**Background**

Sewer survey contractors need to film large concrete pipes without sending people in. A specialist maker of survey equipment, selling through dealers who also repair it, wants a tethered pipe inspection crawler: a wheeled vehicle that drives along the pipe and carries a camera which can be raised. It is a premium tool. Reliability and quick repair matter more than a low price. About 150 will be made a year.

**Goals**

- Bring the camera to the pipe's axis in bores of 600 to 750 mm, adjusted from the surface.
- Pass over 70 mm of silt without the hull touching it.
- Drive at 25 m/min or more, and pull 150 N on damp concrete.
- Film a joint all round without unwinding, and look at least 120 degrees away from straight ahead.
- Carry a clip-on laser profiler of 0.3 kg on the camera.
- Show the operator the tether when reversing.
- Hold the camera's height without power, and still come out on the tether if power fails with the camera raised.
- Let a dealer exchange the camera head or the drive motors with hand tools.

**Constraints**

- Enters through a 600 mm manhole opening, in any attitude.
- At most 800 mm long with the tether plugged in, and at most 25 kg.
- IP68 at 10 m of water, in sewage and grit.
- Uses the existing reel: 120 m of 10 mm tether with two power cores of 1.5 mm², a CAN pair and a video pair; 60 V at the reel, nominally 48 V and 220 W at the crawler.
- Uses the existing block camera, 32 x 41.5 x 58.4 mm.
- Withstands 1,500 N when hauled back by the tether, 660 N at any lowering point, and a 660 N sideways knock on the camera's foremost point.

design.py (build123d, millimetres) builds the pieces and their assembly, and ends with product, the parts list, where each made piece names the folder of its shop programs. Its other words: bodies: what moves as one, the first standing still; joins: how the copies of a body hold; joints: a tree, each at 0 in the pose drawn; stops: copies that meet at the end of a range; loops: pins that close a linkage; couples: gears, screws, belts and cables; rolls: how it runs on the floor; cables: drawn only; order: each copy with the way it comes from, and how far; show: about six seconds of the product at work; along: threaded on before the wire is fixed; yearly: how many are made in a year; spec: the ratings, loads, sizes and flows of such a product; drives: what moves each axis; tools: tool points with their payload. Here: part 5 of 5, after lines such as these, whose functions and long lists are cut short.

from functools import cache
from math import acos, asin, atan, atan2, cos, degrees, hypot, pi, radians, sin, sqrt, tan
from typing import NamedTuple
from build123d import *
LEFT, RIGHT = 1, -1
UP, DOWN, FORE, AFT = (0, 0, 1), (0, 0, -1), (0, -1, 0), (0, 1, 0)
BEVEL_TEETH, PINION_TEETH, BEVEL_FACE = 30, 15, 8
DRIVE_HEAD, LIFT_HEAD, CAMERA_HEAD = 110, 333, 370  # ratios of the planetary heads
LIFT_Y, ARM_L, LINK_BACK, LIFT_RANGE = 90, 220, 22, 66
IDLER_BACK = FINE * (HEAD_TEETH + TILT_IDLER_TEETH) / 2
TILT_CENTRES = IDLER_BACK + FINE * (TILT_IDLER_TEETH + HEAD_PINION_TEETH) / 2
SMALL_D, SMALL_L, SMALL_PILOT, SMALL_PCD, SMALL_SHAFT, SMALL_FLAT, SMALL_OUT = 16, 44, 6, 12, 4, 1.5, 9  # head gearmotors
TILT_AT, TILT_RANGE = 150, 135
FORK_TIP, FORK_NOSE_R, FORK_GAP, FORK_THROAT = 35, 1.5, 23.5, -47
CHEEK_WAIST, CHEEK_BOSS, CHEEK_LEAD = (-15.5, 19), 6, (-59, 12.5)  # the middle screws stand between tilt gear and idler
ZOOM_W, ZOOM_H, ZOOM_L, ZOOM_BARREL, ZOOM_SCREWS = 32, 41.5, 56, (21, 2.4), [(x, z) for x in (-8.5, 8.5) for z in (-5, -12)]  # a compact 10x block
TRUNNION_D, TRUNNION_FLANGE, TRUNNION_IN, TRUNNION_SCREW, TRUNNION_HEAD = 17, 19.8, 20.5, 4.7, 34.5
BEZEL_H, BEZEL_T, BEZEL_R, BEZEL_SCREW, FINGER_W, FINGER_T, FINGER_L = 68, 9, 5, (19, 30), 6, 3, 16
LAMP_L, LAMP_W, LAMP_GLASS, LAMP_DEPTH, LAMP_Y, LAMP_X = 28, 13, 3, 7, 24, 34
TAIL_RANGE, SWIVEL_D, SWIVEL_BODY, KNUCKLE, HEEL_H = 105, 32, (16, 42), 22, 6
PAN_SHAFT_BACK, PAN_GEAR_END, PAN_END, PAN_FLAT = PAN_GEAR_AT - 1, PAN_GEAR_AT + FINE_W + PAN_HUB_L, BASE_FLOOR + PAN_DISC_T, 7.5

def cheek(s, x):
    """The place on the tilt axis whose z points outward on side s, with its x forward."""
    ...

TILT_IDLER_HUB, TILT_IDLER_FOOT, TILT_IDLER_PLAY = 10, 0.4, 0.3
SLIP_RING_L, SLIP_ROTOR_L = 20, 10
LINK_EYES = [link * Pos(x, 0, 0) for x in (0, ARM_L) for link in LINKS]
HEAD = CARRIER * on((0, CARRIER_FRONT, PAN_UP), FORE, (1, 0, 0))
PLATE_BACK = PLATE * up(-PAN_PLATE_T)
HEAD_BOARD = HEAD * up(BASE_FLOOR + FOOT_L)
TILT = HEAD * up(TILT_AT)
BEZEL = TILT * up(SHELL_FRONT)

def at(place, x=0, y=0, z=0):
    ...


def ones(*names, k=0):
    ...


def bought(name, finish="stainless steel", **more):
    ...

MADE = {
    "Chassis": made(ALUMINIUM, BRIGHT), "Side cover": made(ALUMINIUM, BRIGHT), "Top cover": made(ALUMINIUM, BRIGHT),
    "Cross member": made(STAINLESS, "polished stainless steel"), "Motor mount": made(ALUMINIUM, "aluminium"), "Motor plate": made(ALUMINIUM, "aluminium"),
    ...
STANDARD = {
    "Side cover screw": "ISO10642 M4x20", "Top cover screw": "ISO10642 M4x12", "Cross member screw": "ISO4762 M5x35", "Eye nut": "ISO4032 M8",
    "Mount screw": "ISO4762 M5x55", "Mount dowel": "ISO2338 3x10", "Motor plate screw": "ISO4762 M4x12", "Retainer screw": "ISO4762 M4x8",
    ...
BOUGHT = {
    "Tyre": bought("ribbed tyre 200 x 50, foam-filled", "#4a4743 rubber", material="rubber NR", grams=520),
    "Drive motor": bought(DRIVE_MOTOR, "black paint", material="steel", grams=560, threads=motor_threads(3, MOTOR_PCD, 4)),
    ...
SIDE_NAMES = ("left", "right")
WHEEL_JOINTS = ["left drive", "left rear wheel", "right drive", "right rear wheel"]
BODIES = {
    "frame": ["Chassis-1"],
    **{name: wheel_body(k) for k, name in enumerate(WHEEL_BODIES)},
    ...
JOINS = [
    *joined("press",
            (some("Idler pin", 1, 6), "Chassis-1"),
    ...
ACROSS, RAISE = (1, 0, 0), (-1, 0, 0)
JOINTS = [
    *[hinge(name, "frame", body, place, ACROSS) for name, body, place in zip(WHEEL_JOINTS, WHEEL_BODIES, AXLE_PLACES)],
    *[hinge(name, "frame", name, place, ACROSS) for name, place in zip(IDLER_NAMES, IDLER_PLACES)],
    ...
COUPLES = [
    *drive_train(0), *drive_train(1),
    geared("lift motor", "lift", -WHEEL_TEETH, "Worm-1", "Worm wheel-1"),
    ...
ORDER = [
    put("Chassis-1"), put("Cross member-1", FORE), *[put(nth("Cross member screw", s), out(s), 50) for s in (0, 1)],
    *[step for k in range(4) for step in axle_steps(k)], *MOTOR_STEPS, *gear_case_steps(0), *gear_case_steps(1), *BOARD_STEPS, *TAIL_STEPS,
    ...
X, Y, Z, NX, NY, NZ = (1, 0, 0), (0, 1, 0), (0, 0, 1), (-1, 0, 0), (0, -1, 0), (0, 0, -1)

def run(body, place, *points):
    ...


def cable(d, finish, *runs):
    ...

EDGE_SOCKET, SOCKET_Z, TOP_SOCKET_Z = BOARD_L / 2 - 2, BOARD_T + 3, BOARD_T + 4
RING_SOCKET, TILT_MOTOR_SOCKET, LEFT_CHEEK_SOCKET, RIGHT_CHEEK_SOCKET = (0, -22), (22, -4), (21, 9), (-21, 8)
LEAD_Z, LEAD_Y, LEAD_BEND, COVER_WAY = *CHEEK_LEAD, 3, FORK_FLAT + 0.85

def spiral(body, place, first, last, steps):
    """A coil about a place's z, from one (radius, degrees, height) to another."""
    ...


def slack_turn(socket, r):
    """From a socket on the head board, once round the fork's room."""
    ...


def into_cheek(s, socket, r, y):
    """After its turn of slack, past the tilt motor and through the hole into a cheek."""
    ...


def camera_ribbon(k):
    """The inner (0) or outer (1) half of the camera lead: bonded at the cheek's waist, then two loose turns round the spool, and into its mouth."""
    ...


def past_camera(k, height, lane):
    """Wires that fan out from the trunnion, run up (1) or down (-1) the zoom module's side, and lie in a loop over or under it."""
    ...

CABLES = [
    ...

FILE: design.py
    # eight wires through the pan shaft to the head board, and from there two to the tilt motor
    cable(2.7, "grey plastic", run("fork", PLATE_BACK, ((0, 0, SLIP_ROTOR_L), Z)), run("fork", HEAD, ((0, 0, PAN_END - 20), Z)),
          run("fork", HEAD_BOARD, ((0, RING_SOCKET[1] + 16.6, TOP_SOCKET_Z), Z), ((0, RING_SOCKET[1] + 8.3, TOP_SOCKET_Z + 8.3), NY), ((*RING_SOCKET, TOP_SOCKET_Z), NZ))),
    cable(0.8, "red plastic", slack_turn(TILT_MOTOR_SOCKET, 20), run("fork", TILT, ((20, -2, -TILT_CENTRES - SMALL_D / 2 + 0.3), Z))),
    # left cheek: tilt angle sensor and lamp; both ribbons are bonded down, clear of the gears
    cable(0.8, "grey plastic", into_cheek(LEFT, LEFT_CHEEK_SOCKET, 22, LEAD_Y - 1),
          run("fork", TILT, ((COVER_WAY, 9, LEAD_Z + 9), Z), ((COVER_WAY, TILT_IDLER_HUB / 2 + 3, -IDLER_BACK), Z), ((COVER_WAY, 0, -5), Z))),
    cable(0.8, "white plastic", into_cheek(LEFT, LEFT_CHEEK_SOCKET, 23, LEAD_Y + 1),
          run("fork", TILT, ((COVER_WAY, 12, LEAD_Z + 9), Z), ((COVER_WAY, 10, CHEEK_WAIST[0]), Z), ((COVER_WAY, 15.5, -5), (0, 0.5, 1)), ((35, 17.2, 3), (-0.4, -0.2, 1)),
              ((LAMP_X, 12.3, 12.3), (0, -1, 1)), ((LAMP_X, 4, 17), (0, -1, 0.25)), ((LAMP_X, 0, 21.5), Z), ((LAMP_X, 0, FORK_TIP - LAMP_DEPTH), Z))),
    # right cheek: the lamp's wires are bonded along the pocket's wall, under the spool's flange and outside the lug's sweep
    cable(0.8, "white plastic", into_cheek(RIGHT, RIGHT_CHEEK_SOCKET, 26, LEAD_Y + 1.5),
          run("fork", TILT, ((-LAMP_X, LEAD_Y + 1.5, LEAD_Z + LEAD_BEND), Z), ((-LAMP_X, 12.2, CHEEK_WAIST[0]), Z)),
          spiral("fork", TILT * cheek(RIGHT, LAMP_X), (18.7, 105, 0), (18.2, 20, 0), 2),
          run("fork", TILT, ((-LAMP_X, 3, 17.7), NY), ((-LAMP_X, 0, 20.7), Z), ((-LAMP_X, 0, FORK_TIP - LAMP_DEPTH), Z))),
    # camera lead: two ribbons of four wires, coiled like a clock spring with room for 430 degrees, and then one bundle that turns with the trunnion
    *[cable(0.8, "orange plastic", camera_ribbon(k)) for k in (0, 1)],
    cable(2.6, "orange plastic", run("camera", TILT, ((-TRUNNION_HEAD, 0, 0), X), ((0.75 - TRUNNION_IN, 0, 0), X))),
    # in the shell it fans out: six wires to the zoom module, and two to each lamp
    cable(0.8, "orange plastic", past_camera(1, ZOOM_H / 2 + 1.5, -4), run("camera", TILT, ((-4, ZOOM_H / 2 + 1.5, -7), Z), ((-4, ZOOM_H / 2, -3), (0, -1, 1)))),
    *[cable(0.8, "white plastic", past_camera(k, LAMP_Y, 0), run("camera", BEZEL, ((0, k * LAMP_Y, BEZEL_T - LAMP_DEPTH), Z))) for k in (1, -1)],
]

DRIVE_SPEED = 10700 / DRIVE_HEAD * PINION_TEETH / BEVEL_TEETH * 6  # degrees a second: 30 m/min
product = {
    "name": "Pipe inspection crawler",
    "yearly": 150,
    "pieces": {**{name: {"folder": name.lower().replace(" ", "_"), **piece} for name, piece in MADE.items()},
               **{name: bought(size) for name, size in STANDARD.items()}, **BOUGHT},
    "bodies": BODIES,
    "joins": JOINS,
    "joints": JOINTS,
    "loops": [{"between": [f"{name} link", "carrier"], "at": at(place), "axis": list(ACROSS)} for name, place in zip(SIDE_NAMES, LINK_EYES[2:])],
    "couples": COUPLES,
    "stops": [{"joint": "lift", "at": 0, "between": ["Buffer-1", "Top cover-1"]},
              {"joint": "lift", "at": LIFT_RANGE, "between": ["Lift link-1", "Lift stop-1"]},
              *[{"joint": "tilt", "at": k * TILT_RANGE, "between": ["Tilt trunnion-1", pin]} for k, pin in ((1, "Tilt stop-1"), (-1, "Tilt stop-2"))],
              {"joint": "tail swing", "at": 0, "between": ["Tail swivel-1", "Chassis-1"]},
              {"joint": "tail swing", "at": TAIL_RANGE, "between": ["Tail swivel-1", "Top cover-1"]}],
    "drives": [
        *[{"joint": f"{name} drive", "by": ones("Drive motor", "Drive motor shaft", k=k), "rated": 8.5, "peak": 13, "speed": round(DRIVE_SPEED)}
          for k, name in enumerate(SIDE_NAMES)],
        {"joint": "lift", "by": ones("Lift motor", "Lift motor shaft"), "rated": 15, "peak": 24, "speed": 5.3},  # the peak is set by the current limit
        {"joint": "pan", "by": ones("Head motor", "Head motor shaft"), "rated": 0.8, "peak": 1, "speed": 50},  # here and in the tilt, by the slip clutch
        {"joint": "tilt", "by": ones("Head motor", "Head motor shaft", k=1), "rated": 0.5, "peak": 1, "speed": 45},
    ],
    "tools": [{"on": "Lamp bezel-1", "at": at(BEZEL, z=BEZEL_T), "payload_kg": 0.3}],  # allowance for a clip-on laser ring
    "rolls": {"along": list(FORE), "wheels": [[name, f"Tyre-{k + 1}"] for k, name in enumerate(WHEEL_JOINTS)]},
    "cables": CABLES,
    "order": ORDER,
    "show": [{"light": True, "seconds": 0.5}, {"move": {"roll": 250}, "seconds": 1.5}, {"move": {"lift": 55}, "seconds": 1.5}, {"move": {"tilt": 90}, "seconds": 1},
             {"move": {"pan": 360}, "seconds": 2, "steady": True}, {"move": {"tilt": 0, "lift": 0}, "seconds": 1.5}],
    "spec": {"grams": 20000, "volts": 48, "watts": 220, "ip": 68,
             "loads": [{"on": "Tether plug-1", "newtons": 1500, "way": list(AFT)},  # hauled back by the tether
                       {"on": "Lowering eye-1", "newtons": 660, "way": list(AFT)}, {"on": "Lowering eye-2", "newtons": 660, "way": list(UP)},  # three times its weight
                       {"on": "Fork guard-1", "newtons": 660, "way": list(ACROSS)},  # the same, as a knock on the head's tip
                       {"in": "Chassis-1", "bar": 1}]},
}
